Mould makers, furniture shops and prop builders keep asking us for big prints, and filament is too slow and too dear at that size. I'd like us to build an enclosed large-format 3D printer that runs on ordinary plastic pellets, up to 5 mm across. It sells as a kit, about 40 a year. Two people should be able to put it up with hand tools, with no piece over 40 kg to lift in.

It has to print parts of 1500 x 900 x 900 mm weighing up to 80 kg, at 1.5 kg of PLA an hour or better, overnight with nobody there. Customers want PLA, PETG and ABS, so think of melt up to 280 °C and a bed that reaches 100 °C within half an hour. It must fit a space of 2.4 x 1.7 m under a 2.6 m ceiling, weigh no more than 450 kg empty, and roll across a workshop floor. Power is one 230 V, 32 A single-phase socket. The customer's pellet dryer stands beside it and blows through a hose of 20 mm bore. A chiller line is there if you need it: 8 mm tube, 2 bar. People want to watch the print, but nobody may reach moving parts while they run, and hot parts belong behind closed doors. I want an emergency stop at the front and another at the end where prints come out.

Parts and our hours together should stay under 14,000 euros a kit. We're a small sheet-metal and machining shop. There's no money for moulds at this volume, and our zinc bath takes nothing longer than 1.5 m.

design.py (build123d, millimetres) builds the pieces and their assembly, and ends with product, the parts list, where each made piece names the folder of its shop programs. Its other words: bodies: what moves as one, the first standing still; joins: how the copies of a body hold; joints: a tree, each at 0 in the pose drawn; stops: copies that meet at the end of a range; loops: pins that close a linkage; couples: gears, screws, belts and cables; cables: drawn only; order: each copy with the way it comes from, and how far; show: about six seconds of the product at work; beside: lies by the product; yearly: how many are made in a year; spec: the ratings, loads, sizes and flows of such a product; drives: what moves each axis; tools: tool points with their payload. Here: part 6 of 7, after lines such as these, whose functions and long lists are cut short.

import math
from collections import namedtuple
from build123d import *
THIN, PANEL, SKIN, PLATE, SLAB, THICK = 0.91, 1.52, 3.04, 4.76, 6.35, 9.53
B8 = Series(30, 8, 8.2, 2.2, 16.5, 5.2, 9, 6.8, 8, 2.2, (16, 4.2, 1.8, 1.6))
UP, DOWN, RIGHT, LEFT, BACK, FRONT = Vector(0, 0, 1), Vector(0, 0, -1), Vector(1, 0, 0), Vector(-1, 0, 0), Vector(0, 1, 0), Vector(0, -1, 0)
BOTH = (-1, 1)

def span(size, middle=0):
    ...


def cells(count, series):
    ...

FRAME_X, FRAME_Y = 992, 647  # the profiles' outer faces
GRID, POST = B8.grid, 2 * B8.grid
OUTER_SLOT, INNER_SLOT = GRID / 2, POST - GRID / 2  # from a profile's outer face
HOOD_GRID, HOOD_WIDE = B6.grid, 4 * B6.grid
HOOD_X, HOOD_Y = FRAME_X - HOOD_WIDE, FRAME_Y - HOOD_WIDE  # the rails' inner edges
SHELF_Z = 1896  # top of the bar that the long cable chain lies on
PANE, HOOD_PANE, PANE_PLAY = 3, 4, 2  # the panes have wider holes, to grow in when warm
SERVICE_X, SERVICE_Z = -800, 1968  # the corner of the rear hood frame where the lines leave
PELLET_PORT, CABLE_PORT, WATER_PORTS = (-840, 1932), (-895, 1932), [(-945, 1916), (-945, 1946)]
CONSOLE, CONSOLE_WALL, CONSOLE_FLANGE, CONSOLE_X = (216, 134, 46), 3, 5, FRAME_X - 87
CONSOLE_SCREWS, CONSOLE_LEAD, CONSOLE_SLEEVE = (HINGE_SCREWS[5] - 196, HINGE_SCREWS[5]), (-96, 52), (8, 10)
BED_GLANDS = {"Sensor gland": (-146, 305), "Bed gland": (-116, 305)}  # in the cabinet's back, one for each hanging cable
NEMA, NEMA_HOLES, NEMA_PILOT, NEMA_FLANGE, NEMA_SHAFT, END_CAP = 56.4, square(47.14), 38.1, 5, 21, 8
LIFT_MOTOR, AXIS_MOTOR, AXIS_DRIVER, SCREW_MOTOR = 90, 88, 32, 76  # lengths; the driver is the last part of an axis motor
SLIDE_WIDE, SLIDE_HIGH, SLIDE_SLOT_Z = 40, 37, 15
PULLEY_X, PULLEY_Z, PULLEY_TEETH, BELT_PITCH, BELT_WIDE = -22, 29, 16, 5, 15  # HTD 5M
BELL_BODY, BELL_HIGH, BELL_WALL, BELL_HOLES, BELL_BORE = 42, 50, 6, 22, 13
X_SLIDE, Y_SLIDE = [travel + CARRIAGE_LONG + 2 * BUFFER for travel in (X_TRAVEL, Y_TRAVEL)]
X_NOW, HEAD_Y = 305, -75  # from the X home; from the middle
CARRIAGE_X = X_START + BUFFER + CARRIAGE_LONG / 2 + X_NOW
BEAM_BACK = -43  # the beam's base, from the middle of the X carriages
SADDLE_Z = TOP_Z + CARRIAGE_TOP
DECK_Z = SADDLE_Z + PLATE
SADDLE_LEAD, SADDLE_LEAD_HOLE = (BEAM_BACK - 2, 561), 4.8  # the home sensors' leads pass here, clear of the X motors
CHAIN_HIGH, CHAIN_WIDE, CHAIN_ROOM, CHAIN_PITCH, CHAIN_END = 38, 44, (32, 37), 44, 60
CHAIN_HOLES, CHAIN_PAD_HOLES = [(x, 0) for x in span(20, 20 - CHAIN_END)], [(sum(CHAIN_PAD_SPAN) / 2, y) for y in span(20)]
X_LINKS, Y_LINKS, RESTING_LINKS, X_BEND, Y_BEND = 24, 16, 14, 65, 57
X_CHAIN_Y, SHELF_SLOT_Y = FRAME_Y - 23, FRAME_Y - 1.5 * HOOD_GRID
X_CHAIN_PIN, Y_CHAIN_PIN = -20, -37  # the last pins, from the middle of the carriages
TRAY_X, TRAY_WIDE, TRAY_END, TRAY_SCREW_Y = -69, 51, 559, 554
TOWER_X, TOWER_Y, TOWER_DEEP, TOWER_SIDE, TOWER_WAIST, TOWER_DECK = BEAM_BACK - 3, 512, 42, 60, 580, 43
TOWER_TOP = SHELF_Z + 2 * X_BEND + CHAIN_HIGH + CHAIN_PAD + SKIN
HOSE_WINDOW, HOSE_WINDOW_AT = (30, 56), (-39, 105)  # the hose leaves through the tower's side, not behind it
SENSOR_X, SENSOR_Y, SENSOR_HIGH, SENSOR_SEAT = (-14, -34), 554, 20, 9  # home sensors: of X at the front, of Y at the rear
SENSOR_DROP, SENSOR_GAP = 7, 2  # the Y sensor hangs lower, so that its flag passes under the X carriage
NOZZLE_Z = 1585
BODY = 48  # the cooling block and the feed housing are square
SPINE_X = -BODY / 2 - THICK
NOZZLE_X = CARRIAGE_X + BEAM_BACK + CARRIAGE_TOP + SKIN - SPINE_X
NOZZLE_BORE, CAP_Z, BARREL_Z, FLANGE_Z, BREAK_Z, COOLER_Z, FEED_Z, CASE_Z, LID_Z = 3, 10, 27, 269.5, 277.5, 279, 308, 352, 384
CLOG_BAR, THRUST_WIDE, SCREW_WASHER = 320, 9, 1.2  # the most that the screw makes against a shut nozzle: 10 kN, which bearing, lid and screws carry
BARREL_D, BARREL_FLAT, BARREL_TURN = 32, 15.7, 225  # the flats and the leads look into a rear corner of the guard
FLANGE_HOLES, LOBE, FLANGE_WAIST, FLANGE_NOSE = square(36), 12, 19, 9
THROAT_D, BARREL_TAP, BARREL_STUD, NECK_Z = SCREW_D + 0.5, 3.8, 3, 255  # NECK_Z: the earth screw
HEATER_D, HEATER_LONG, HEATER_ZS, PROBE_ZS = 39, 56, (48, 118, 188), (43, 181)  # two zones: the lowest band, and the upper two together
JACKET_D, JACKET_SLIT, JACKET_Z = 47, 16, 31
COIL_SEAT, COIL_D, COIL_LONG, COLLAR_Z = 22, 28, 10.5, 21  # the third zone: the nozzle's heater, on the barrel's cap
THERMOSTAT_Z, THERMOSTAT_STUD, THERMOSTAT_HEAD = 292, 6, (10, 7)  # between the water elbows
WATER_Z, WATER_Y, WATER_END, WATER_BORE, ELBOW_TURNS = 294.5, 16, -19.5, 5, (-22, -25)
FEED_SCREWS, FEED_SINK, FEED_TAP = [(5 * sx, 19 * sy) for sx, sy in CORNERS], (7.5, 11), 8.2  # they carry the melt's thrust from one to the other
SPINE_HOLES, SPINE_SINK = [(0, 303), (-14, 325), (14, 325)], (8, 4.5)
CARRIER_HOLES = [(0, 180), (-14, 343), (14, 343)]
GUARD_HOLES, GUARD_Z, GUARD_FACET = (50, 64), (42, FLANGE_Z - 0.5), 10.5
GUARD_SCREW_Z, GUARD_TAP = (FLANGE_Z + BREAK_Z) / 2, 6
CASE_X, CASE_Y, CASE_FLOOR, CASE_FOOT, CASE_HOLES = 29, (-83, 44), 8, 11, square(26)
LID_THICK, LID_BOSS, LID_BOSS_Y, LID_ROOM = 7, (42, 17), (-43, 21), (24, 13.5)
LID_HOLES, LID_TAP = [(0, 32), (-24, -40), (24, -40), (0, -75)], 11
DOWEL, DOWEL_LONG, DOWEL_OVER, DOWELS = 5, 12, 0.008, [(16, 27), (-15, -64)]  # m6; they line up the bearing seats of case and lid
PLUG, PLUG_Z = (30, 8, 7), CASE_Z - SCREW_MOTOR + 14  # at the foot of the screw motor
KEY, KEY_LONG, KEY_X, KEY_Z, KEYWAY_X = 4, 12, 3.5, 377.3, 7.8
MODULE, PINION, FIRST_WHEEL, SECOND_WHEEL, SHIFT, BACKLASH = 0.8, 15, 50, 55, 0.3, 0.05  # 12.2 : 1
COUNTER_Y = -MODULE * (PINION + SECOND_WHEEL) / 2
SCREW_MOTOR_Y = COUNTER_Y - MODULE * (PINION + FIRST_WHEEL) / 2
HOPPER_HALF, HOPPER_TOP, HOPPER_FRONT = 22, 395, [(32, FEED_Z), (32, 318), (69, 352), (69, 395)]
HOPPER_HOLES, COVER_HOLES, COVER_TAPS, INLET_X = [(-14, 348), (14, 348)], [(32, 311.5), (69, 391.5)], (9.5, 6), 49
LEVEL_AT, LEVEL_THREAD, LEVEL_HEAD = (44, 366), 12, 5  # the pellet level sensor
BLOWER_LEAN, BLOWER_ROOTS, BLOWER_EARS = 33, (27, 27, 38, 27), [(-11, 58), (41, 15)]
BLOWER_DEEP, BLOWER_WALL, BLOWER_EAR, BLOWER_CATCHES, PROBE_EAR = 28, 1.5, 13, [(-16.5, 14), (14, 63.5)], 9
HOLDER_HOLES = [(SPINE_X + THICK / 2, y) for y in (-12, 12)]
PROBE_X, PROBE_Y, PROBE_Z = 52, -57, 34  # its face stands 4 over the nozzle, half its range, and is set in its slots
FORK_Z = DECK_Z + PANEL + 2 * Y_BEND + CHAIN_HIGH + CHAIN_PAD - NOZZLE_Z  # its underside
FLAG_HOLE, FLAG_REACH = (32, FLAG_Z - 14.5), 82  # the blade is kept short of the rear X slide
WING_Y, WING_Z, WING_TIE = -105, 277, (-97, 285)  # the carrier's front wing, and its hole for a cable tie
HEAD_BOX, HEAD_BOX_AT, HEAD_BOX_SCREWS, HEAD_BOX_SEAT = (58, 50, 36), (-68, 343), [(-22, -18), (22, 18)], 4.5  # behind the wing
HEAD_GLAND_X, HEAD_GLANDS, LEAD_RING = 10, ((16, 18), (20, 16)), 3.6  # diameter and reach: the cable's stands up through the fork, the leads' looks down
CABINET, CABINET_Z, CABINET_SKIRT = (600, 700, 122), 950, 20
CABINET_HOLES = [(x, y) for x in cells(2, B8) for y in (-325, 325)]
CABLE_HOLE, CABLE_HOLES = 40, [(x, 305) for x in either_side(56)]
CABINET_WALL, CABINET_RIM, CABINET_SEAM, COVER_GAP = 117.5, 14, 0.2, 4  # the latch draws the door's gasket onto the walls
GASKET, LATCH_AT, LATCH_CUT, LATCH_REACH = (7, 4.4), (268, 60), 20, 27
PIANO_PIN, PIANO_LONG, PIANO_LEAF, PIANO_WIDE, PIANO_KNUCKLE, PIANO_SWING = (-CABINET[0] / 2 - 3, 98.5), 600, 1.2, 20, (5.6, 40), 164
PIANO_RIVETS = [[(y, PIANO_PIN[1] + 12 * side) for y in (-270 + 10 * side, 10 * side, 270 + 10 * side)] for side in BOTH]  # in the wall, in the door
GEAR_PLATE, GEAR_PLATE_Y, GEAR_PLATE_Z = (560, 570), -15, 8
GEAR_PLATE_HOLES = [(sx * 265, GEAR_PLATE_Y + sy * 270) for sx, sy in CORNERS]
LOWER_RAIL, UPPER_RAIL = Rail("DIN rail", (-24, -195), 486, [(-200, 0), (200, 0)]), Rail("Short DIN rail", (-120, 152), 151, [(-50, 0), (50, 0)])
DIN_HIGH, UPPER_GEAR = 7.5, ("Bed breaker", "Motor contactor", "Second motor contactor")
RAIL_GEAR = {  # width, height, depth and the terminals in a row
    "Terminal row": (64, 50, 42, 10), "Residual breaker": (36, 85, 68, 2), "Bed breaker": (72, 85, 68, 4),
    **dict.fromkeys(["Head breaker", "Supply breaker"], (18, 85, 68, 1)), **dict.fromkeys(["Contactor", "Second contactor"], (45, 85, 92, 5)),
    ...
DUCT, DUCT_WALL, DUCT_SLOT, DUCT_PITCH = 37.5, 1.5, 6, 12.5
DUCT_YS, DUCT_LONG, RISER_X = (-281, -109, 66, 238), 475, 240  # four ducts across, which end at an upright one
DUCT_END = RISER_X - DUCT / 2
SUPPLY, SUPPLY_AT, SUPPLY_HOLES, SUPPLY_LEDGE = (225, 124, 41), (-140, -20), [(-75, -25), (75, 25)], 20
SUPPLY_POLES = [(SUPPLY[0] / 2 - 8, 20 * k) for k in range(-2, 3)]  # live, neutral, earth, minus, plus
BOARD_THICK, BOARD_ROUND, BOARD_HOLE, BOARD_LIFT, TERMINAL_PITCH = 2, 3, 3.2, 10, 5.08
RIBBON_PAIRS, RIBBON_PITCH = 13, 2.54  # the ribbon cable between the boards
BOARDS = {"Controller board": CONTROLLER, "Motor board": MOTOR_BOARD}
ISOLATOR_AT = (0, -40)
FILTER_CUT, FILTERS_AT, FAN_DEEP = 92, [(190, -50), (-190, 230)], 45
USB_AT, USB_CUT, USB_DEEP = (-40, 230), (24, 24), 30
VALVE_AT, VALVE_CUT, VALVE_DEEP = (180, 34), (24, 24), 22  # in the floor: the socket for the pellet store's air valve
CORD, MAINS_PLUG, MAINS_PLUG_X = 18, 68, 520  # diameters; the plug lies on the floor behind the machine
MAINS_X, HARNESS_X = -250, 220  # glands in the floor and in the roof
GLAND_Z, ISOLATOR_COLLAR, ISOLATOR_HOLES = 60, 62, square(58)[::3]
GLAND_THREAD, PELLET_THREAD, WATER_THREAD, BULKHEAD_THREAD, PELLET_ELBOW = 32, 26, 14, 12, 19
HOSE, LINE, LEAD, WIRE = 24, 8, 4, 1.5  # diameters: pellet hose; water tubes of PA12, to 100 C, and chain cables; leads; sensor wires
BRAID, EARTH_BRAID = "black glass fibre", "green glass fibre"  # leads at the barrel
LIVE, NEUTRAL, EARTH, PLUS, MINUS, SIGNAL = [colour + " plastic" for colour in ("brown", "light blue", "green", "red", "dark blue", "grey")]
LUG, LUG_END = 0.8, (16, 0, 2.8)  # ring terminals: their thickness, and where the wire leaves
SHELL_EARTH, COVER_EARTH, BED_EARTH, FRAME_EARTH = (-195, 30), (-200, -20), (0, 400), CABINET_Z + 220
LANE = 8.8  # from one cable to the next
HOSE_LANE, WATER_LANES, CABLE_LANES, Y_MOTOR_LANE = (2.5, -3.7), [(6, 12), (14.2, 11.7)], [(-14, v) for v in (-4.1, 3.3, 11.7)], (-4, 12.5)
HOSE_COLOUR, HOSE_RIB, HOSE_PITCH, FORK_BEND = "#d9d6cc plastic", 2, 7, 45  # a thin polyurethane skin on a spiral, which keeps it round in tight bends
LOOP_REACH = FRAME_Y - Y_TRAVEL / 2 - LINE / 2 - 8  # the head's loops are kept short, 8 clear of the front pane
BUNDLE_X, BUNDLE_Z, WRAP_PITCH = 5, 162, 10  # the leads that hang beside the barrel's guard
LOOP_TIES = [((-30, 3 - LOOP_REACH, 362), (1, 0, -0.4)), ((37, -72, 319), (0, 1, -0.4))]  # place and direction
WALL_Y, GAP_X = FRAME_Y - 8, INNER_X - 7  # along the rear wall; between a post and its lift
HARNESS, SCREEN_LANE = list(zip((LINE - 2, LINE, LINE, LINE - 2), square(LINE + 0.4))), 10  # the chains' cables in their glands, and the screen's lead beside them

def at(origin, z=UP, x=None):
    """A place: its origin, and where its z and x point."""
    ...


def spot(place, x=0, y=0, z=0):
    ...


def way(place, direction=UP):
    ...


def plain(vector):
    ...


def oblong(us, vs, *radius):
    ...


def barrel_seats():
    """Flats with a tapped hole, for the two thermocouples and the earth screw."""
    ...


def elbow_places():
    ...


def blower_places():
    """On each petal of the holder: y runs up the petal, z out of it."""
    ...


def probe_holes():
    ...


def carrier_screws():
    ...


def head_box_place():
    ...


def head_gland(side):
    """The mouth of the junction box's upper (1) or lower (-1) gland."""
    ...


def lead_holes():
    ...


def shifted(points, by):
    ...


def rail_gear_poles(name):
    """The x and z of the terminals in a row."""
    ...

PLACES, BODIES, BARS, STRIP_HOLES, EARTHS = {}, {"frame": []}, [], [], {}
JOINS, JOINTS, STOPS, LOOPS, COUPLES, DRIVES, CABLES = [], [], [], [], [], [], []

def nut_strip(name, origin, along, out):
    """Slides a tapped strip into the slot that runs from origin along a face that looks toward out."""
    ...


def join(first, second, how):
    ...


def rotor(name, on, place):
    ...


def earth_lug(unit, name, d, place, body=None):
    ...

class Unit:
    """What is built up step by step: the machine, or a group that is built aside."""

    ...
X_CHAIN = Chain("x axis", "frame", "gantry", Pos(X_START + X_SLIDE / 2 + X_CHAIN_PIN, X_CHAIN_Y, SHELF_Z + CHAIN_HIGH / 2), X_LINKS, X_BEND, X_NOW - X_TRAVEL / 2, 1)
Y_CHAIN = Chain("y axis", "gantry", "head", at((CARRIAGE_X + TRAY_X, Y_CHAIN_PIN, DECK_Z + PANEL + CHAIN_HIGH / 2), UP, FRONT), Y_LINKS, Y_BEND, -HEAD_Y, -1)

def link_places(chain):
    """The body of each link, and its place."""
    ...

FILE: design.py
def fit_head(machine):
    tip, head = Pos(NOZZLE_X, HEAD_Y, NOZZLE_Z), Unit("pellet head", "head")
    half, floor, edge = BODY / 2, CASE_Z + CASE_FLOOR, SPINE_X + THICK / 2

    def from_behind(x):
        return tip * at((x, 0, 0), LEFT, FRONT)

    def from_ahead(x):
        return tip * at((x, 0, 0), RIGHT)

    # Hot end
    head.put("Cooling block", tip)
    head.screw("Set", 6, 6, tip * at((-WATER_Y, -half, WATER_Z), FRONT))
    head.put("Cooler thermostat", from_ahead(half) * Pos(0, THERMOSTAT_Z), RIGHT)
    head.put("Heat break", tip * Pos(0, 0, BREAK_Z), DOWN)
    hot = tip * Rot(0, 0, BARREL_TURN)
    barrel = head.put("Barrel", hot, DOWN)
    head.screw("Cap", 4, 16, tip * at((0, 0, FLANGE_Z), DOWN), FLANGE_HOLES)
    heaters = head.put_all("Band heater", [hot * Pos(0, 0, z) for z in HEATER_ZS], DOWN, 250)
    for heater in heaters:
        join(heater, barrel, "clamp")
    *probes, earth = [hot * place for place in barrel_seats()]
    head.put_all("Thermocouple", probes, way(earth))
    head.put("Barrel earth", earth, way(earth))
    join(head.put("Barrel jacket", hot * Pos(0, 0, JACKET_Z), DOWN, 250), heaters[1], "press")
    cap = head.put("Barrel cap", tip, DOWN)
    join(head.put("Nozzle heater", hot * Pos(0, 0, COLLAR_Z - COIL_LONG), DOWN), cap, "clamp")
    head.put("Nozzle", tip, DOWN)
    head.put("Feed housing", tip)
    head.screw("Cap", 4, 40, tip * Pos(0, 0, CASE_Z - FEED_SINK[1]), FEED_SCREWS)
    head.put("Head spine", tip, LEFT)
    head.screw("Cap", 4, 12, from_behind(SPINE_X + SPINE_SINK[1]), SPINE_HOLES, room=15)

    # Gearbox and screw: each pinion's tooth stands in a gap of its wheel
    counter, motor = tip * Pos(0, COUNTER_Y, 0), tip * Pos(0, SCREW_MOTOR_Y, 0)
    case = head.put("Gear case", tip)
    head.screw("Countersunk", 4, 16, tip * Pos(0, 0, floor), CASE_HOLES, room=30)
    head.put("Extruder screw", tip, UP, 380, "screw")
    join(head.put("Screw seal", tip * Pos(0, 0, CASE_Z)), case, "press")
    outer, _ = head.put_unit({"Screw bearing outer": None, "Screw bearing inner": "screw"}, tip * Pos(0, 0, floor - 5))
    join(outer, case, "press")
    head.put("Screw spacer", tip, body="screw")
    drive = Unit("screw motor", "head")
    by = drive.put_unit({"Screw motor": None, "Screw motor shaft": "screw motor"}, motor * Pos(0, 0, CASE_Z))
    pinion = drive.put("Motor pinion", motor * Rot(0, 0, 90), body="screw motor")
    head.take(drive, DOWN)
    head.screw("Cap", 5, 10, motor * at((0, 0, CASE_Z - NEMA_FLANGE), DOWN), NEMA_HOLES, room=80)
    join(head.put("Motor plug", motor * Pos(0, 0, CASE_Z), RIGHT), by[0], "press")  # held by its contacts and a detent that is left off
    head.put("Screw key", tip * Pos(KEY_X, 0, KEY_Z), [RIGHT * 5, UP * 40], body="screw")
    cluster = Unit("countershaft", "countershaft")  # its bearings are pressed on aside; it slides into the case in mesh with the screw's wheel
    shaft = cluster.put("Countershaft", counter * Rot(0, 0, 90 - 90 / PINION))
    first = cluster.put("Counter wheel", counter, DOWN)
    _, lower = cluster.put_unit({"Counter bearing outer": "head", "Counter bearing inner": None}, counter * Pos(0, 0, floor - 4), DOWN)
    _, upper = cluster.put_unit({"Pinion bearing outer": "head", "Pinion bearing inner": None}, counter * Pos(0, 0, LID_Z))
    second = cluster.put("Screw wheel", tip, BACK, body="screw")
    head.take(cluster)
    head.put_unit({"Thrust bearing outer": None, "Thrust bearing inner": "screw"}, tip * Pos(0, 0, LID_Z))
    head.put("Screw washer", tip * Pos(0, 0, LID_Z + THRUST_WIDE), body="screw")
    head.screw("Button", 5, 10, tip * Pos(0, 0, LID_Z + THRUST_WIDE + SCREW_WASHER), body="screw")
    for dowel in head.put_all("Lid dowel", [tip * Pos(*p, LID_Z - DOWEL_LONG / 2) for p in DOWELS]):
        join(dowel, case, "press")
    head.put("Gear lid", tip * Pos(0, 0, LID_Z))
    head.screw("Button", 5, 16, tip * Pos(0, 0, LID_Z + LID_THICK), LID_HOLES)
    for pair in ((pinion, by[1]), (first, shaft), (lower, shaft), (upper, shaft)):
        join(*pair, "press")
    for name, place in (("screw", tip), ("countershaft", counter), ("screw motor", motor)):
        rotor(name, "head", place * Pos(0, 0, floor - 2))
    COUPLES.append({"follows": "countershaft", "drive": "screw", "ratio": -SECOND_WHEEL / PINION, "between": [shaft, second]})
    COUPLES.append({"follows": "screw motor", "drive": "countershaft", "ratio": -FIRST_WHEEL / PINION, "between": [pinion, first]})
    DRIVES.append({"joint": "screw", "by": by, "rated": 11, "peak": 22, "speed": 270, "brake": False})

    # Guard, blowers and probe
    guard = Unit("barrel guard", "head")
    sheet = guard.put("Barrel guard", tip)
    join(guard.put("Guard edge trim", tip), sheet, "clamp")
    head.take(guard, RIGHT, 80)
    head.put("Probe arm", tip, FRONT)
    head.screw("Button", 3, 8, tip * at((edge, -half - THIN - SKIN, 0), FRONT), [(0, z) for z in GUARD_HOLES])
    head.screw("Button", 3, 6, tip * at((edge, half + THIN, 0), BACK, LEFT), [(0, z) for z in GUARD_HOLES])
    head.screw("Button", 3, 6, from_ahead(half + THIN), [(0, GUARD_SCREW_Z)])
    fans = Unit("blowers", "head")
    fans.put("Blower holder", tip)
    for place in blower_places():
        fans.put("Blower", tip * place, way(place))
        fans.screw("Button", 3, 16, tip * place * Pos(0, 0, BLOWER_EAR), BLOWER_EARS, room=30)
    head.take(fans, DOWN)
    head.screw("Button", 4, 8, tip * at((0, 0, BARREL_Z), DOWN), HOLDER_HOLES, room=30)
    join(head.put("Nozzle sock", hot, DOWN), cap, "press")
    head.put("Bed probe", from_ahead(PROBE_X) * Pos(PROBE_Y, PROBE_Z, 0), RIGHT)
    head.screw("Button", 3, 12, from_ahead(PROBE_X + PROBE_EAR), probe_holes())

    # Feed
    inlet = tip * Pos(INLET_X, 0, HOPPER_TOP)
    head.put("Hopper", tip, RIGHT)
    head.screw("Button", 4, 12, from_ahead(HOPPER_FRONT[0][0]), HOPPER_HOLES, room=50)
    head.put("Hopper cover", tip, RIGHT)
    for x, z in COVER_HOLES:
        head.screw("Button", 3, 6, from_ahead(x + THIN), [(0, z)], room=40)
    head.put_all("Water elbow", [tip * place for place in elbow_places()], RIGHT)
    head.put("Level sensor", tip * at((LEVEL_AT[0], HOPPER_HALF, LEVEL_AT[1]), BACK), BACK)
    spigot = head.put("Pellet inlet", inlet)
    head.put("Vent foam", inlet * Pos(0, 0, 22))
    cuff = head.put("Hose cuff", inlet * Pos(0, 0, 44))
    join(cuff, spigot, "press")
    join(head.put("Hose clip", inlet * Pos(0, 0, 47)), cuff, "clamp")

    head.put("Head carrier", tip, LEFT)
    head.screw("Button", 5, 12, from_behind(SPINE_X - SKIN), CARRIER_HOLES)
    head.put("Head junction box", tip * head_box_place(), [DOWN * 20, LEFT * 120])
    head.screw("Button", 4, 8, tip * head_box_place() * Pos(0, 0, HEAD_BOX_SEAT), HEAD_BOX_SCREWS, room=100)
    head.put("Y home flag", tip, LEFT, 80)
    head.screw("Button", 4, 6, tip * at((SPINE_X - 2 * SKIN, *FLAG_HOLE), LEFT), room=100)
    machine.take(head, RIGHT, 200)
    machine.screw("Button", 5, 12, from_ahead(SPINE_X), carrier_screws(), "head", room=120)


def cabinet_place():
    return at((0, FRAME_Y + PANEL, CABINET_Z), BACK, LEFT)


def rail_of(name):
    return UPPER_RAIL if name in UPPER_GEAR else LOWER_RAIL


def rail_gear_at(name):
    """The switchgear stands in a row along its rail."""
    rail = rail_of(name)
    row = [other for other in RAIL_GEAR if rail_of(other) == rail]
    before = sum(RAIL_GEAR[other][0] + 0.3 for other in row[: row.index(name)])
    return rail.at[0] + 3 - rail.long / 2 + before + RAIL_GEAR[name][0] / 2, rail.at[1]


def earth_stud(unit, name, place):
    """A screw of its own through the sheet; the nut clamps the lug on bare metal."""
    # The toothed washer under the nut is left off
    unit.screw("Button", 5, 10, place * at((0, 0, -PANEL), DOWN))
    earth_lug(unit, name, 5, place)
    unit.put("Nut M5", place * Pos(0, 0, LUG), way(place), 15)


def through_wall(unit, name, place, wall):
    unit.put(name, place, way(place))
    unit.put(name + " nut", place * Pos(0, 0, -wall - 5), -way(place))


def fit_ports(window, pane):
    wall = HOOD_PANE + PANEL
    through_wall(window, "Pellet port", at((PELLET_PORT[0], FRAME_Y, PELLET_PORT[1]), FRONT), wall)
    for x, z in WATER_PORTS:
        through_wall(window, "Water port", at((x, FRAME_Y + wall, z), BACK), wall)
    join(window.put("Hood gland", at((CABLE_PORT[0], FRAME_Y + wall, CABLE_PORT[1]), BACK, UP), BACK), pane, "snap")

def fit_cabinet(machine):
    wall = cabinet_place()
    deck, lid = wall * Pos(0, 0, GEAR_PLATE_Z + SKIN), wall * Pos(0, 0, CABINET[2])
    box, gear_plate, cover = Unit("cabinet"), Unit("gear plate"), Unit("cabinet door", "cabinet door")
    shell = box.put("Cabinet", wall)
    for standoff in box.put_all("Plate standoff", [wall * Pos(*p) for p in GEAR_PLATE_HOLES], FRONT):
        join(standoff, shell, "press")
    for name, x, s in (("Cable gland", MAINS_X, -1), ("Harness gland", HARNESS_X, 1)):
        join(box.put(name, wall * at((x, s * CABINET[1] / 2, GLAND_Z), BACK * s), UP * s), shell, "snap")
    join(box.put("Valve socket", wall * at((VALVE_AT[0], -CABINET[1] / 2, VALVE_AT[1]), FRONT), DOWN), shell, "snap")
    earth_stud(box, "cabinet", wall * at((SHELL_EARTH[0], PANEL - CABINET[1] / 2, SHELL_EARTH[1]), BACK))
    machine.take(box, BACK)
    for x in cells(2, B8):
        nut_strip("Cabinet nut strip", (x, FRAME_Y, CABINET_Z), UP, BACK)
    machine.slot_screw("Button", [spot(wall, *p, PANEL) for p in CABINET_HOLES], BACK, 2 * PANEL, room=130)
    machine.put_all("Grommet", [wall * Pos(*p, -PANEL) for p in CABLE_HOLES], BACK, 140)
    for name, point in BED_GLANDS.items():
        join(machine.put(name, wall * at((*point, -PANEL), DOWN), FRONT), shell, "snap")

    plate = gear_plate.put("Gear plate", wall * Pos(0, 0, GEAR_PLATE_Z))
    for name, board in BOARDS.items():
        standoffs = gear_plate.put_all("Board standoff", [wall * Pos(*p, GEAR_PLATE_Z) for p in shifted(board.holes, board.at)], FRONT)
        copy = gear_plate.put(name, wall * Pos(*board.at, GEAR_PLATE_Z + BOARD_LIFT), BACK)
        for standoff in standoffs:
            join(standoff, plate, "press")
            join(copy, standoff, "snap")
    gear_plate.put("Motor supply", deck * Pos(*SUPPLY_AT), BACK)
    gear_plate.screw("Button", 4, 6, wall * at((*SUPPLY_AT, GEAR_PLATE_Z), DOWN), [(x, -y) for x, y in SUPPLY_HOLES])
    rails = {}
    for rail in (LOWER_RAIL, UPPER_RAIL):
        rails[rail.name] = gear_plate.put(rail.name, deck * Pos(*rail.at), BACK)
        gear_plate.screw("Button", 4, 6, deck * Pos(*rail.at, 1), rail.holes)
    for name in RAIL_GEAR:  # each is hooked on from the front, and a sprung latch holds it; slid on here
        rail = rail_of(name)
        join(gear_plate.put(name, deck * Pos(*rail_gear_at(name)), [LEFT * (rail.at[0] + rail.long / 2 + 40 - rail_gear_at(name)[0]), BACK * 120]), rails[rail.name], "snap")
    join(gear_plate.put("Wiring duct", deck, BACK, 120), plate, "glue")
    machine.take(gear_plate, BACK, 150)
    machine.screw("Button", 4, 8, deck, GEAR_PLATE_HOLES, room=130)

    sheet = cover.put("Cabinet cover", lid * at((0, 0, 0), DOWN, LEFT))
    for name, p in zip(("USB socket", "Filter fan", "Outlet filter"), (USB_AT, *FILTERS_AT)):
        join(cover.put(name, lid * Pos(*p), BACK), sheet, "snap")
    cover.put_unit({"Main switch": None, "Main switch knob": "main switch"}, lid * Pos(*ISOLATOR_AT), FRONT)
    cover.screw("Button", 4, 8, lid * Pos(*ISOLATOR_AT), ISOLATOR_HOLES)
    earth_stud(cover, "cover", lid * at((*COVER_EARTH, -PANEL), DOWN, LEFT))
    gasket = cover.put("Cabinet gasket", lid * Pos(0, 0, -PANEL - GASKET[1]), FRONT)
    join(gasket, sheet, "glue")
    latch, cam = cover.put_unit({"Cabinet latch": None, "Cabinet latch cam": "cabinet latch"}, lid * Pos(*LATCH_AT), FRONT)
    join(latch, sheet, "snap")
    wall_leaf, _ = cover.put_unit({"Cabinet hinge wall leaf": "frame", "Cabinet hinge door leaf": None}, wall, FRONT)
    in_wall, in_door = [[wall * at((-CABINET[0] / 2 - out, *p), LEFT) for p in row] for out, row in zip((PIANO_LEAF, COVER_GAP + PANEL), PIANO_RIVETS)]
    rivets = cover.put_all("Cabinet rivet", in_door, RIGHT, 20)
    machine.take(cover, BACK)
    pin = wall * at((PIANO_PIN[0], 0, PIANO_PIN[1]), FRONT)
    machine.put_all("Cabinet rivet", in_wall, RIGHT, 20)
    rotor("cabinet door", "frame", pin)
    JOINTS[-1].update({"range": [0, PIANO_SWING], "after": {"cabinet latch": 90}, "holds_by": [cam, shell]})
    STOPS.append({"joint": "cabinet door", "at": PIANO_SWING, "between": [rivets[0], wall_leaf]})
    for name, point in (("main switch", ISOLATOR_AT), ("cabinet latch", LATCH_AT)):
        rotor(name, "cabinet door", lid * Pos(*point))
        JOINTS[-1]["range"] = [0, 90]
    machine.put("Mains plug", at((MAINS_PLUG_X, spot(wall, z=GLAND_Z).Y, MAINS_PLUG / 2), RIGHT), BACK)

    post = at((GRID, FRAME_Y - OUTER_SLOT, FRAME_EARTH), RIGHT, UP)
    earth_lug(machine, "frame", 5, post)
    machine.slot_screw("Button", [spot(post, z=LUG)], RIGHT, LUG, room=100, nut="Earthing slot nut")
    bracket = Pos(HOOD_GRID / 2 - FRAME_X, -HOOD_Y, DECK_Z + 3)
    machine.put("Cable bracket", bracket, LEFT)
    machine.slot_screw("Cap", [spot(bracket, 0, PANEL, 24)], BACK, PANEL, room=60)


def fit_console(machine):
    wall = FRAME_Y + PANEL
    face = at((CONSOLE_X, wall + CONSOLE[1] / 2, sum(CONSOLE_SCREWS) / 2), RIGHT, UP)
    console = machine.put("Console", face, BACK)
    machine.slot_screw("Button", [Vector(FRAME_X - INNER_SLOT, wall + CONSOLE_FLANGE, z) for z in CONSOLE_SCREWS], BACK, PANEL + CONSOLE_FLANGE)
    join(machine.put("Touch screen", face, RIGHT), console, "snap")


def cable(d, *stretches, finish="black rubber"):
    CABLES.append({"d": d, "finish": finish, "through": [point for stretch in stretches for point in stretch]})


def route(body, *corners, place=Pos(0, 0, 0), bend=3 * LINE):
    """Straight runs with rounded corners."""
    points, through = [spot(place, *corner) for corner in corners], []
    points = [p for k, p in enumerate(points) if k == 0 or (p - points[k - 1]).length > 0.01]
    for k, (a, b) in enumerate(zip(points, points[1:])):
        ahead, r = (b - a).normalized(), min(bend, 0.48 * (b - a).length)
        through += [[body, plain(p), plain(ahead)] for p in (a + ahead * r * (k > 0), b - ahead * r * (k < len(points) - 2))]
    return through


def on_head(*stations):
    """A free curve through (point from the nozzle's tip, direction)."""
    return [["head", plain(Vector(point) + (NOZZLE_X, HEAD_Y, NOZZLE_Z)), plain(Vector(ahead).normalized())] for point, ahead in stations]


def in_lane(lane, *stations):
    """A line that lies beside stations (body, point, the way ahead, the way across)."""
    return [[body, plain(spot(at(point, ahead, side), *lane)), plain(ahead)] for body, point, ahead, side in stations]


def along_chain(chain, lane):
    places = [(chain.on, chain.place * Pos(-CHAIN_END, 0, 0)), *link_places(chain).items()]
    return in_lane(lane, *[(body, spot(place, CHAIN_PITCH / 2), way(place, RIGHT), way(place, BACK * chain.sense)) for body, place in places])


def through_chains(lane, *sweep):
    """Along the long chain, down the tower, along the tray and the short chain, and up through the head carrier's fork. sweep: a wider way from tower to tray."""
    tray, shaft = CARRIAGE_X + TRAY_X, TOWER_Y + 38
    high, low = X_CHAIN.place.position.Z + 2 * X_BEND, Y_CHAIN.place.position.Z
    tower = in_lane(
        lane, ("gantry", (CARRIAGE_X + TOWER_X, X_CHAIN_Y, high), LEFT, BACK), ("gantry", (tray - 4, X_CHAIN_Y - 40, high - 21), Vector(0, -0.8, -0.6), LEFT),
        ("gantry", (tray, shaft, high - 76), DOWN, LEFT),
    )
    foot = list(sweep) or in_lane(lane, ("gantry", (tray, shaft, low + 35), DOWN, LEFT), ("gantry", (tray, shaft - 35, low), FRONT, LEFT))
    pin, top = HEAD_Y + Y_CHAIN_PIN, low + 2 * Y_BEND
    fork = in_lane(lane, ("head", (tray, pin - CHAIN_PITCH / 2 + FORK_BEND, top + FORK_BEND), UP, LEFT))
    return along_chain(X_CHAIN, lane) + tower + foot + along_chain(Y_CHAIN, lane) + fork


def shelf_point(lane, x):
    return x, X_CHAIN_Y + lane[0], SHELF_Z + CHAIN_HIGH / 2 + lane[1]


Terminal = namedtuple("Terminal", "corners duct")  # the way out of it, in the cabinet's coordinates, and the duct that is nearest


def socket(name):
    """On one of the boards."""
    board, top = next(board for board in BOARDS.values() if name in board.sockets), GEAR_PLATE_Z + BOARD_LIFT + BOARD_THICK
    (x, y), = shifted([board.sockets[name]], board.at)
    return Terminal([(x, y, top), (x, y, top + 32)], 1 + (y > 0))


def board_inlet(name, out):
    """Plus and minus of a board's screw terminal, whose mouths look toward out."""
    (middle, _), row = socket(name)
    mouths = [Vector(middle) + UP * 5 + UP.cross(out) * s * TERMINAL_PITCH / 2 for s in BOTH]
    return [Terminal([tuple(mouth + out * reach) for reach in (5, 15 - 4 * k)], row) for k, mouth in enumerate(mouths)]


def terminal(name, side, pole=0):
    """In the upper (1) or lower (-1) row of a piece of switchgear."""
    (x, y), (u, z), high = rail_gear_at(name), rail_gear_poles(name)[pole], RAIL_GEAR[name][1]
    return Terminal([(x + u, y + side * (high / 2 + out), GEAR_PLATE_Z + SKIN + z) for out in (-8, 8)], 2 * (name in UPPER_GEAR) + (side > 0))


def supply_terminal(pole):
    (x, y), z = shifted(SUPPLY_POLES, SUPPLY_AT)[pole], GEAR_PLATE_Z + SKIN + SUPPLY_LEDGE
    return Terminal([(x, y, z), (x, y, z + 10), (x + 22 + 4 * pole, y, z + 10)], 1 + (pole > 2))


def field(start):
    """From a terminal over the ducts and the gear to the top of the cabinet."""
    x, y, _ = start.corners[-1]
    return [*start.corners, (x, y + 14, GLAND_Z), (x, GEAR_PLATE_Y + GEAR_PLATE[1] / 2 - 25, GLAND_Z)]


def sheath_end(start):
    """Where a cable's cores part, most of them for this terminal."""
    return Terminal([field(start)[-2]], start.duct)


def mains_cable(earth, *neutrals):
    """The end of a cable's sheath, from which cores run to these places of the terminal row."""
    splice = (terminal("Terminal row", 1, neutrals[len(neutrals) // 2]).corners[0][0], LOWER_RAIL.at[1] + 50, GLAND_Z)
    for pole, colour in ((earth, EARTH), *[(neutral, NEUTRAL) for neutral in neutrals]):
        cable(LEAD - 1, route("frame", *terminal("Terminal row", 1, pole).corners, splice, place=cabinet_place(), bend=9), finish=colour)
    return Terminal([splice], 1)


def to_hood(start, lane, p, q):
    """From the cabinet up the rear wall and in at the hood's gland; p and q: its place in the glands."""
    (port_x, port_z), wall = CABLE_PORT, cabinet_place()
    inside = [*field(start), (HARNESS_X - p, CABINET[1] / 2 - 45, GLAND_Z + q), (HARNESS_X - p, CABINET[1] / 2 + 90 + p, GLAND_Z + q)]
    out, low = spot(wall, *inside[-1]), lane if lane[0] < -HOSE / 2 else (lane[0], -lane[1])  # under the pellet port
    outside = [(port_x + p, out.Y, out.Z), (port_x + p, out.Y, port_z + q), (port_x + p, X_CHAIN_Y - 8, port_z + q), shelf_point(low, port_x + 38), shelf_point(low, SERVICE_X)]
    return route("frame", *[spot(wall, *point) for point in inside], *outside, *[shelf_point(lane, SERVICE_X + x) for x in (50, 80)])


def to_chamber(start, sx, k, *onward):
    """From the cabinet through the rear wall's hole on the side sx, as the k-th of its cables, then up or down the wall and onward."""
    (hole_x, hole_y), wall = CABLE_HOLES[sx < 0], cabinet_place()
    u, v = hole_x + LANE * (k % 3 - 1), hole_y + LANE * (k // 3 - 1)
    corners = [spot(wall, *point) for point in (*field(start), (u, v, 45))]
    return route("frame", *corners, (-u, WALL_Y - 20, CABINET_Z + v), (-u, *onward[0][1:]), *onward)


def ribbed(stations):
    """Close points of the hose where it runs free; its spiral stands out of it there."""
    body, through, rib = stations[0][0], [], []
    path = Edge.make_spline([Vector(point) for _, point, _ in stations], [Vector(ahead) for _, _, ahead in stations])
    count, side = 12 * round(path.length / HOSE_PITCH / 3), RIGHT
    for k in range(count + 1):
        place = at(path @ (k / count), path % (k / count), side.project_to_plane(Plane((0, 0, 0), z_dir=path % (k / count))))
        side, quarter = way(place, RIGHT), place * Rot(0, 0, 90 * k)
        rib.append([body, plain(spot(quarter, HOSE / 2 - HOSE_RIB / 4)), plain(way(quarter, Vector(0, math.pi * HOSE, HOSE_PITCH).normalized()))])
        through += [[body, plain(place.position), plain(way(place))]] * (k % 12 == 0)
    cable(HOSE_RIB, rib, finish=HOSE_COLOUR)
    return through


def fit_hoses():
    tail = [["frame", [PELLET_PORT[0] + 40, FRAME_Y - PELLET_ELBOW, PELLET_PORT[1]], plain(RIGHT)], ["frame", list(shelf_point(HOSE_LANE, SERVICE_X + 70)), plain(RIGHT)]]
    arch = on_head(((-82, -2, 476), (1, 0.25, 1.3)), ((2, 4, 513), RIGHT), ((INLET_X, 0, HOPPER_TOP + 74), DOWN))
    window = Vector(CARRIAGE_X + TOWER_X + HOSE_WINDOW_AT[0], TOWER_Y, DECK_Z + HOSE_WINDOW_AT[1])
    sweep = [["gantry", plain(window + offset), plain(Vector(ahead).normalized())] for offset, ahead in (((0, 0, 0), (0, -1, -1.3)), ((6, -53, -52), (0.1, -1, -0.7)))]
    sweep += in_lane(HOSE_LANE, ("gantry", (CARRIAGE_X + TRAY_X, TOWER_Y - 160, Y_CHAIN.place.position.Z), FRONT, LEFT))
    on_tail = [at(Vector(tail[0][1]) + LEFT * 12, RIGHT) * Location((0, 0, k / 2), (0, 0, 90 * k)) for k in range(9)]
    cable(WIRE, [["frame", plain(spot(place, HOSE / 2)), plain(way(place, BACK))] for place in on_tail], finish="zinc steel")  # a double-wire hose clip without its screw
    *carried, fork = through_chains(HOSE_LANE, *ribbed(sweep))
    cable(HOSE, tail, carried, ribbed([fork, *arch]), finish=HOSE_COLOUR)
    # A wire along the hose drains the pellets' charge from its clip to the head's carrier
    beside = [[body, plain(Vector(point) + FRONT * (HOSE / 2 + HOSE_RIB)), ahead] for body, point, ahead in (fork, *arch)]
    u, v = CHAIN_PAD_HOLES[0]
    screw = CARRIAGE_X + TRAY_X - NOZZLE_X + v, Y_CHAIN_PIN + u, FORK_Z + SKIN + 1
    ends = on_head((screw, UP), ((INLET_X, -HOSE / 2 - 1, HOPPER_TOP + 52), DOWN))
    cable(WIRE, ends[:1], beside, ends[1:], finish=PLUS)
    for k, (lane, (x, z), elbow) in enumerate(zip(WATER_LANES, WATER_PORTS, elbow_places())):
        over = CABLE_LANES[-1][0], CABLE_LANES[-1][1] + LANE * (k + 1)  # past the pellet port on top of the cables, then across the hose
        run = [shelf_point(*station) for station in ((over, CABLE_PORT[0] + 38), (over, SERVICE_X + 60), ((lane[0], over[1]), SERVICE_X + 100), (lane, SERVICE_X + 140))]
        port = route("frame", (x, FRAME_Y - 11, z), (x, X_CHAIN_Y - 20, z), *run, shelf_point(lane, SERVICE_X + 170))
        cable(LINE, port, through_chains(lane), service_loop(0, LINE * k), on_head((spot(elbow, 14, 0, 13), way(elbow, LEFT))), finish="black plastic")


def service_loop(inward, up):
    """From the fork round the front end of the gearbox, and down across the screw motor. An inner line starts higher, to clear the carrier's edge."""
    return on_head(((-98 + inward, -70, 392 + up + 2 * inward), (0, -1, -0.2)), ((-30, inward - LOOP_REACH, 360 + up), (1, 0, -0.4)), ((38 - inward / 2, -72, 317 + up), (0, 1, -0.4)))


def cable_tie(z, xs, ys, tail=0, plane=Plane.XY):
    # A tie round the leads, drawn as a cord
    corners = [(x, y, z) for x, y in oblong(xs, ys)]
    end = Vector(corners[0]) + FRONT * tail
    cable(WIRE + 0.5, route("head", *corners, end, place=Pos(NOZZLE_X, HEAD_Y, NOZZLE_Z) * Location(plane), bend=5), finish="black plastic")


def spiral_wrap(x, y, foot, top):
    # The band round an upright lead is drawn as a cord
    quarters = [Location((x, y, foot + k * WRAP_PITCH / 4), (0, 0, 90 * k)) for k in range(4 * (top - foot) // WRAP_PITCH)]
    cable(LEAD, on_head(*[(spot(place, LINE / 2 - 1), way(place, Vector(0, math.pi * (LINE - 2), WRAP_PITCH).normalized())) for place in quarters]), finish="black plastic")


def into_guard(k, y):
    """The k-th lead climbs the bundle beside the guard at y, and goes in through the guard's notch."""
    x, z = -6 - 3.4 * (k % 4), NECK_Z - 2 + 4 * (k // 4)
    return [(BUNDLE_X, y, BUNDLE_Z + 25), (BUNDLE_X, y, z - 12), (x, -BODY / 2 - 5, z), (x, 3 - BODY / 2, z)]


def to_nozzle_heater(out, side):
    """Down the jacket's slit, past the bands' clamps, and through the blower holder."""
    low, z = BARREL_D / 2 + 4.5, COLLAR_Z - COIL_LONG / 2
    corners = [(out, NECK_Z - 8), (out, HEATER_ZS[0]), (low + 1, PROBE_ZS[0] - 8), (low, z), (BARREL_D / 2 + 1, z)]
    return [spot(Rot(0, 0, BARREL_TURN), x, side, level) for x, level in corners]


def fit_heater_leads():
    """Each runs unbroken from the junction box, under the screw motor and through a slack loop into the guard; the earth is as heavy as the others."""
    tip, hot, gland = Pos(NOZZLE_X, HEAD_Y, NOZZLE_Z), Rot(0, 0, BARREL_TURN), head_box_place() * head_gland(-1)
    ends = []
    for k, z in enumerate(HEATER_ZS):
        out, top = BARREL_D / 2 + 5.5 + 2.5 * (2 - k), z + HEATER_LONG - 12
        ends.append(([spot(hot, out, 5.5, NECK_Z - 8), spot(hot, out, 5.5, top + 8), spot(hot, BARREL_D / 2 + 6, 4, top)], BRAID))
    ends += [(to_nozzle_heater(BARREL_D / 2 + 11, 2), BRAID), ([spot(hot * barrel_seats()[-1], z=6)], EARTH_BRAID)]
    for k, (hole, (end, finish)) in enumerate(zip(lead_holes(), ends)):
        start, y, under, x = spot(gland, *hole, -HEAD_GLANDS[1][1]), LEAD * k - 74, WING_Z - 9, BUNDLE_X - LEAD
        loop = [(start.X, start.Y, under + 20), (start.X, y, under), (x, y, under), (x, y, BUNDLE_Z), (BUNDLE_X, y + 15, BUNDLE_Z)]
        cable(LEAD - 1, route("head", start, *loop, *into_guard(k, y + 15), *end, place=tip, bend=9), finish=finish)


def fit_signal_leads(over_lid, splice):
    tip, hot = Pos(NOZZLE_X, HEAD_Y, NOZZLE_Z), Rot(0, 0, BARREL_TURN)
    cable(LEAD, on_head((splice, DOWN), ((PROBE_X + 5, PROBE_Y, PROBE_Z + 14), DOWN)), finish=SIGNAL)
    (x, z), y, top = LEVEL_AT, HOPPER_HALF + LEVEL_HEAD / 2, LID_Z + LID_BOSS[1] + LEAD
    cable(LEAD - 1, route("head", over_lid, (-26, y, top), (x, y, top - 5), (x, y, z + 7.5), place=tip, bend=12))
    bow = on_head((over_lid, (0, -1, -1)), ((-70, WING_Y - 5, FORK_Z), DOWN), ((-52, WING_Y - 4, 335), (0.4, -0.6, -1)), ((-44, WING_Y - 22, 303), DOWN))
    under = [(SPINE_X - 2, WING_Y, WING_Z - 2), (SPINE_X + 4, WING_TIE[0], WING_Z - 2), (20, WING_TIE[0], WING_Z - 9), (28, -26, WING_Z - 6), (28, -12, WING_Z + 2)]
    cable(LEAD - 1, bow, route("head", *under, place=tip, bend=9), finish=SIGNAL)
    for pole, colour in zip(span(LEAD), (PLUS, "black plastic")):
        cable(WIRE, route("head", under[-1], *[(under[-1][0], pole, THERMOSTAT_Z - THERMOSTAT_HEAD[0] / 2 - z) for z in (3, 0)], place=tip, bend=4.5), finish=colour)
    cable_tie(-WING_TIE[0], span(SKIN + 4, SPINE_X - SKIN / 2), (WING_Z - 5, WING_TIE[1]), plane=Plane.XZ)
    ends = [to_nozzle_heater(BARREL_D / 2 + 10.5, -2)]
    for k, z in enumerate(PROBE_ZS):
        out = BARREL_D / 2 + 5 + WIRE * (1 - k)
        ends.append([spot(hot, out + 2, -5.5, NECK_Z + 3), spot(hot, out, -5.5, z + 6), spot(hot, out, 0, z), spot(hot, BARREL_FLAT + 4, 0, z)])
    for k, z in enumerate(HEATER_ZS):
        out, band = BARREL_D / 2 + 5 + WIRE * (2 - k), z + HEATER_LONG / 2
        ends.append([spot(hot, out + 2, -7, NECK_Z + 6), spot(hot, out, -7, band + 6), spot(hot, BARREL_D / 2 + 6, -4, band)])
    for k, end in enumerate(ends):
        cable(WIRE, route("head", splice, *into_guard(5 + k + k // 3, -34 - WIRE * k), *end, place=tip, bend=4.5), finish=BRAID)
    behind = [(SPINE_X - 3, -29, 88), (SPINE_X - 3, 20, 88)]
    for place, corners in zip(blower_places(), ([(24, -28, 72)], [*behind, (SPINE_X, 29, 86), (19, 30, 70)], behind, [(-20, -30, 80)])):
        for k, colour in enumerate((PLUS, "black plastic")):
            raised = [(x, y, z + WIRE * k) for x, y, z in corners]
            cable(WIRE, route("head", splice, *raised, *[spot(place, u, 28 + WIRE * k, 4) for u in (-22, -17)], place=tip, bend=8), finish=colour)


def fit_head_lines(heater_cable):
    motor_lane, heater_lane, signal_lane = CABLE_LANES
    in_gland = [point for _, point in HARNESS]
    plug = on_head(((NEMA / 2 + PLUG[2], SCREW_MOTOR_Y, PLUG_Z), (-1, 0, -0.5)))
    cable(LINE - 2, to_hood(socket("Screw"), motor_lane, *in_gland[0]), through_chains(motor_lane), service_loop(LINE, -5), plug)

    gland = head_box_place() * head_gland(1)
    arch = on_head(((-88, -52, 446), (0.5, -1, 0)), (spot(gland, z=12), DOWN), (spot(gland, z=-HEAD_GLANDS[0][1]), DOWN))
    cable(LINE, to_hood(heater_cable, heater_lane, *in_gland[1]), through_chains(heater_lane), arch)
    fit_heater_leads()

    over_lid, splice = (-66, -50, 424), (BUNDLE_X + 6, -43, 100)
    loop = on_head((over_lid, (0.6, -1, 0)), ((-34, -LOOP_REACH, 412), (0.5, 0, -1)), ((-4, -104, 378), (0.3, 1, -0.6)), ((4, -89, 340), DOWN), ((6, -89, 282), DOWN))
    drop = on_head(((splice[0], -66, 262), (0, 1, -0.3)), ((*splice[:2], 235), DOWN), (splice, DOWN))
    cable(LINE, to_hood(sheath_end(socket("Head")), signal_lane, *in_gland[2]), through_chains(signal_lane), loop[:1])
    cable(LINE, loop, drop)  # beyond the place where the leads of level sensor and thermostat leave it
    fit_signal_leads(over_lid, splice)
    for z in (BUNDLE_Z + 40, BUNDLE_Z + 70):
        cable_tie(z, (BUNDLE_X - 6.5, BUNDLE_X + 11), (-76.5, -32))
    cable_tie(splice[2] + 8, span(LINE + 6, splice[0]), span(LINE + 6, splice[1]), tail=32)
    spiral_wrap(*splice, 235)
    for point, ahead in LOOP_TIES:
        cable_tie(0, span(2.5 * LINE), span(3 * LINE), plane=Plane(point, Vector(ahead).cross(UP), ahead))

    # The Y motor's cable leaves the long chain in the tower, and brings the home sensors' lead with it
    deck, high, lane = Pos(CARRIAGE_X, 0, 0), X_CHAIN.place.position.Z + 2 * X_BEND - Y_MOTOR_LANE[1], Y_MOTOR_LANE
    plug = (BEAM_BACK + PULLEY_Z, Y_SLIDE / 2 - PULLEY_X + NEMA / 2, DECK_Z + SLIDE_WIDE + BELL_HIGH + AXIS_MOTOR - AXIS_DRIVER / 2)
    behind, y, _ = branch = TOWER_X - 30, X_CHAIN_Y + lane[0], plug[2] + 30
    turn = route("gantry", (X_CHAIN_PIN, y, high), (behind, y, high), branch, place=deck)
    cable(LINE - 2, to_hood(sheath_end(socket("Y")), lane, *in_gland[3]), along_chain(X_CHAIN, lane), turn)
    cable(LINE - 2, route("gantry", branch, (behind, y, plug[2]), (plug[0], y, plug[2]), plug, place=deck))
    edge, beside = SADDLE_LEAD[1] + 12, TOWER_X - 9
    splice = (beside, edge, DECK_Z + TOWER_DECK + 10)
    over = [(behind - 12, v, z) for v, z in ((y, plug[2] + 40), (y, TOWER_TOP - 9), (edge, TOWER_TOP - 9), (edge, plug[2] + 50))]
    cable(LEAD, route("gantry", branch, *over, (beside, edge, plug[2] + 20), splice, place=deck, bend=12))
    (x, y), top, slot, z = SADDLE_LEAD, DECK_Z + SLIDE_WIDE + WIRE, BEAM_BACK + SLIDE_SLOT_Z, SADDLE_Z - 4.5
    behind_beam = [(beside, y - 8, top), (x, y - 8, top)]
    along = [(slot, y - 20, top), (slot, y - 30, top - 5)]  # the front sensor's lead lies in the beam's upper slot
    front = [*along, *[(u, -v, w) for u, v, w in along[::-1]], (x, -y, top), (x, -y, z), (SENSOR_X[0] - 13, -y, z)]
    for corners in (front, [(x, y, top), (x, y, SADDLE_Z - SENSOR_DROP)]):
        cable(WIRE, route("gantry", splice, *behind_beam, *corners, place=deck, bend=4.5))
    lug_end, beyond = EARTHS["gantry"]
    cable(LEAD - 1, route("gantry", spot(deck, *splice), beyond + UP * 20, beyond, lug_end, bend=9), finish=EARTH)


def wire(k, colour, d, start, end):
    """The k-th wire of the cabinet: through the nearest slot into a duct, along its own lane, and out again."""
    across, z, halves = 6 * (k % 5 - 2), GEAR_PLATE_Z + SKIN + 10 + 6 * (k // 5 % 4), []
    for corners, index in (start, end):
        (x, y, _), row = corners[-1], DUCT_YS[index]
        slot = DUCT_END - DUCT_PITCH * ((DUCT_END - x) // DUCT_PITCH + 0.5)
        mouth = (slot, row + math.copysign(DUCT / 2 + 8, y - row), z)
        halves.append([*corners, (*mouth[:2], corners[-1][2]), mouth, (slot, row + across, z), *[(RISER_X + across, row + across, z)] * (start.duct != end.duct)])
    cable(d, route("frame", *halves[0], *halves[1][::-1], place=cabinet_place(), bend=3 * d), finish=colour)


def to_door(k, colour, d, inside, on_door):
    """The k-th wire to the door climbs beside the hinge, and crosses it in a loop that twists as the door swings."""
    x, z, near = 14 - CABINET[0] / 2 + 5 * (k % 2), CABINET[2] - 12 - 5 * (k // 2), 60 - CABINET[0] / 2 - 5 * (k % 2)
    foot, top, wall = on_door[0][1], on_door[0][1] + 130, cabinet_place()
    fixed = route("frame", *inside, (x, inside[-1][1], inside[-1][2]), (x, inside[-1][1] + 30, z), (x, foot - 20, z), place=wall, bend=3 * d)
    bow = [["frame", plain(spot(wall, (x + near) / 2, top, z)), plain(way(wall, RIGHT))]]
    cable(d, fixed, bow, route("cabinet door", (near, foot + 40, z), (near, foot, z), *on_door, place=wall, bend=3 * d), finish=colour)

def fit_cabinet_wiring(bed_cable, heater_cable):
    wall, (x, y), level = cabinet_place(), ISOLATOR_AT, CABINET[2] - 35
    heavy, light, fine = LEAD, LEAD - 1, LEAD - 2  # wires of 6, 1.5 and 0.75 mm2; the grey ones are sheathed leads of two or more cores

    def upper(name, pole=0):
        return terminal(name, 1, pole)

    def lower(name, pole=0):
        return terminal(name, -1, pole)

    def earthed(name, duct):
        return Terminal([tuple(spot(wall.inverse(), *point)) for point in EARTHS[name]], duct)

    sheath = (MAINS_X, 25 - CABINET[1] / 2, GLAND_Z)
    plug = spot(PLACES["Mains plug"][0], z=25)
    cable(CORD, route("frame", spot(wall, *sheath), (spot(wall, *sheath).X, plug.Y, plug.Z), plug, bend=6 * CORD))
    first = lower("Terminal row").corners
    cable(heavy, route("frame", sheath, (first[1][0], first[1][1] - 20, GLAND_Z), *first[::-1], place=wall, bend=3 * heavy), finish=EARTH)
    for k, (s, colour) in enumerate(zip(BOTH, (LIVE, NEUTRAL))):
        pole, mouth = x + 10 * s, upper("Residual breaker", k).corners
        to_door(k, colour, heavy, [sheath, (MAINS_X, sheath[1] + 30, level + 3 * s)], [(pole, y + 55 + 3 * s, level), (pole, y + 29, level)])
        to_door(2 + k, colour, heavy, [*mouth, (*mouth[1][:2], level + 3 * s)], [(pole, y - 45 - 3 * s, level), (pole, y - 29, level)])
    mouth = upper("Terminal row").corners
    to_door(4, EARTH, heavy, [*mouth, (*mouth[1][:2], level - 10)], earthed("cover", 1).corners[::-1])
    valve = Terminal([(VALVE_AT[0], VALVE_DEEP + out - CABINET[1] / 2, VALVE_AT[1]) for out in (0, 8)], 0)
    (motor_plus, motor_minus), (control_plus, control_minus) = board_inlet("36 V", LEFT), board_inlet("24 V", FRONT)
    feeds = (heavy, lower("Supply breaker")), (light, upper("Head breaker")), (light, upper("Supply breaker"))
    parted = socket("Head"), socket("Y"), upper("Safety relay", 1)
    head_cable, gantry_cable, end_stop = map(sheath_end, parted)
    for start in parted:
        cable(LEAD, route("frame", *field(start)[:-1], place=wall), finish=SIGNAL)
    wires = [
        *[(LIVE, heavy, lower(a + " breaker"), lower(b + " breaker")) for a, b in (("Residual", "Head"), ("Head", "Supply"))],
        (NEUTRAL, heavy, lower("Residual breaker", 1), lower("Terminal row", 4)),
        # Bed, barrel and motors: each through both contactors
        *[(LIVE, d, start, upper("Contactor", pole)) for pole, (d, start) in enumerate(feeds)],
        *[(LIVE, d, lower("Contactor", pole), lower("Second contactor", pole)) for pole, (d, _) in enumerate(feeds)],
        # Each zone of the bed has a pole of the breaker, a channel of the relay, and a live and a neutral of its own
        (LIVE, heavy, upper("Second contactor"), upper("Bed breaker")), *[(LIVE, heavy, upper("Bed breaker", pole), upper("Bed breaker", pole + 1)) for pole in range(3)],
        *[(LIVE, light, lower("Bed breaker", zone - 1), upper("Bed relay", zone)) for zone in (1, 2, 3, 4)],
        *[(LIVE, light, lower("Bed relay", zone), bed_cable) for zone in (1, 2, 3, 4)],
        (LIVE, light, upper("Second contactor", 1), lower("Heater relays")), *[(LIVE, fine, lower("Heater relays", zone), heater_cable) for zone in (1, 2, 3)],
        (SIGNAL, light, socket("Bed"), upper("Bed relay")), (SIGNAL, light, socket("Heaters"), upper("Heater relays")),
        # Motors: also through the two contactors of the door circuit, which take the supply's inrush
        (LIVE, light, upper("Second contactor", 2), lower("Motor contactor")), (LIVE, light, upper("Motor contactor"), upper("Second motor contactor")),
        (LIVE, light, lower("Second motor contactor"), supply_terminal(0)),
        (NEUTRAL, light, upper("Terminal row", 4), supply_terminal(1)),
        (MINUS, heavy, supply_terminal(3), motor_minus), (PLUS, heavy, supply_terminal(4), motor_plus),
        # Control
        (LIVE, light, upper("Supply breaker"), lower("Control supply")), (NEUTRAL, light, lower("Terminal row", 5), lower("Control supply", 1)),
        (MINUS, fine, upper("Control supply"), control_minus), (PLUS, fine, upper("Control supply", 2), control_plus),
        (MINUS, fine, upper("Control supply", 1), lower("Temperature limiter")), (PLUS, fine, upper("Control supply", 3), lower("Temperature limiter", 1)),
        *[(colour, fine, lower("Temperature limiter", pole), lower("Safety relay", pole)) for pole, colour in enumerate((MINUS, PLUS))],
        (SIGNAL, light, socket("Air valve"), valve),
        # Safety: an output for each coil, the second of which the controller can drop too
        (PLUS, fine, lower("Safety relay", 2), upper("Contactor", 4)), (MINUS, fine, lower("Safety relay"), lower("Contactor", 4)),
        (PLUS, fine, lower("Safety relay", 4), upper("Second contactor", 4)), (MINUS, fine, socket("Safety"), lower("Second contactor", 4)),
        (PLUS, fine, lower("Safety relay", 6), upper("Motor contactor", 2)), (MINUS, fine, lower("Contactor", 4), lower("Motor contactor", 2)),
        (PLUS, fine, lower("Safety relay", 7), upper("Second motor contactor", 2)), (MINUS, fine, lower("Motor contactor", 2), lower("Second motor contactor", 2)),
        (SIGNAL, light, socket("Safety"), lower("Safety relay", 3)),
        # Each pair's mirror contacts have a loop back to the relay, and so has the reset button
        (PLUS, fine, lower("Safety relay", 5), upper("Contactor", 3)), (PLUS, fine, lower("Contactor", 3), lower("Second contactor", 3)),
        (PLUS, fine, upper("Second contactor", 3), upper("Safety relay", 6)),
        (PLUS, fine, upper("Contactor", 3), lower("Motor contactor", 1)), (PLUS, fine, upper("Motor contactor", 1), upper("Second motor contactor", 1)),
        (PLUS, fine, lower("Second motor contactor", 1), upper("Safety relay", 7)),
        (SIGNAL, light, end_stop, upper("Safety relay", 4)),
        # The limiter's contact and the cooler's thermostat lie in one loop of the stop circuit
        (SIGNAL, LEAD, head_cable, upper("Temperature limiter")), (PLUS, fine, lower("Safety relay", 5), lower("Temperature limiter", 2)),
        (PLUS, fine, upper("Temperature limiter", 2), head_cable), (PLUS, fine, head_cable, upper("Safety relay", 5)),
        # Bonding: one wire to a clamp
        (EARTH, heavy, lower("Terminal row", 1), earthed("cabinet", 0)), (EARTH, light, lower("Terminal row", 2), supply_terminal(2)),
        (EARTH, light, lower("Terminal row", 3), gantry_cable),
    ]
    for k, entry in enumerate(wires):
        wire(k, *entry)
    units = ("USB", USB_AT, USB_DEEP), ("Fan", (FILTERS_AT[0][0], FILTERS_AT[0][1] + 43), FAN_DEEP)
    for k, (name, (u, v), deep) in enumerate(units, 5):
        start, over, row = socket(name).corners[0], GLAND_Z + LINE, 5 * k + 10
        to_door(k, SIGNAL, LEAD, [start, (*start[:2], over)], [(u - 70, row, CABINET[2] - 12), (u, row, over), (u, v, over), (u, v, CABINET[2] - deep)])
    ribbon = socket("Link").corners + socket("Motor link").corners[::-1]
    for k in range(RIBBON_PAIRS):  # one strand for each pair of its cores
        cable(RIBBON_PITCH, route("frame", *ribbon, place=wall * Pos((k - RIBBON_PAIRS // 2) * RIBBON_PITCH, 0), bend=3 * LEAD), finish=SIGNAL if k else PLUS)
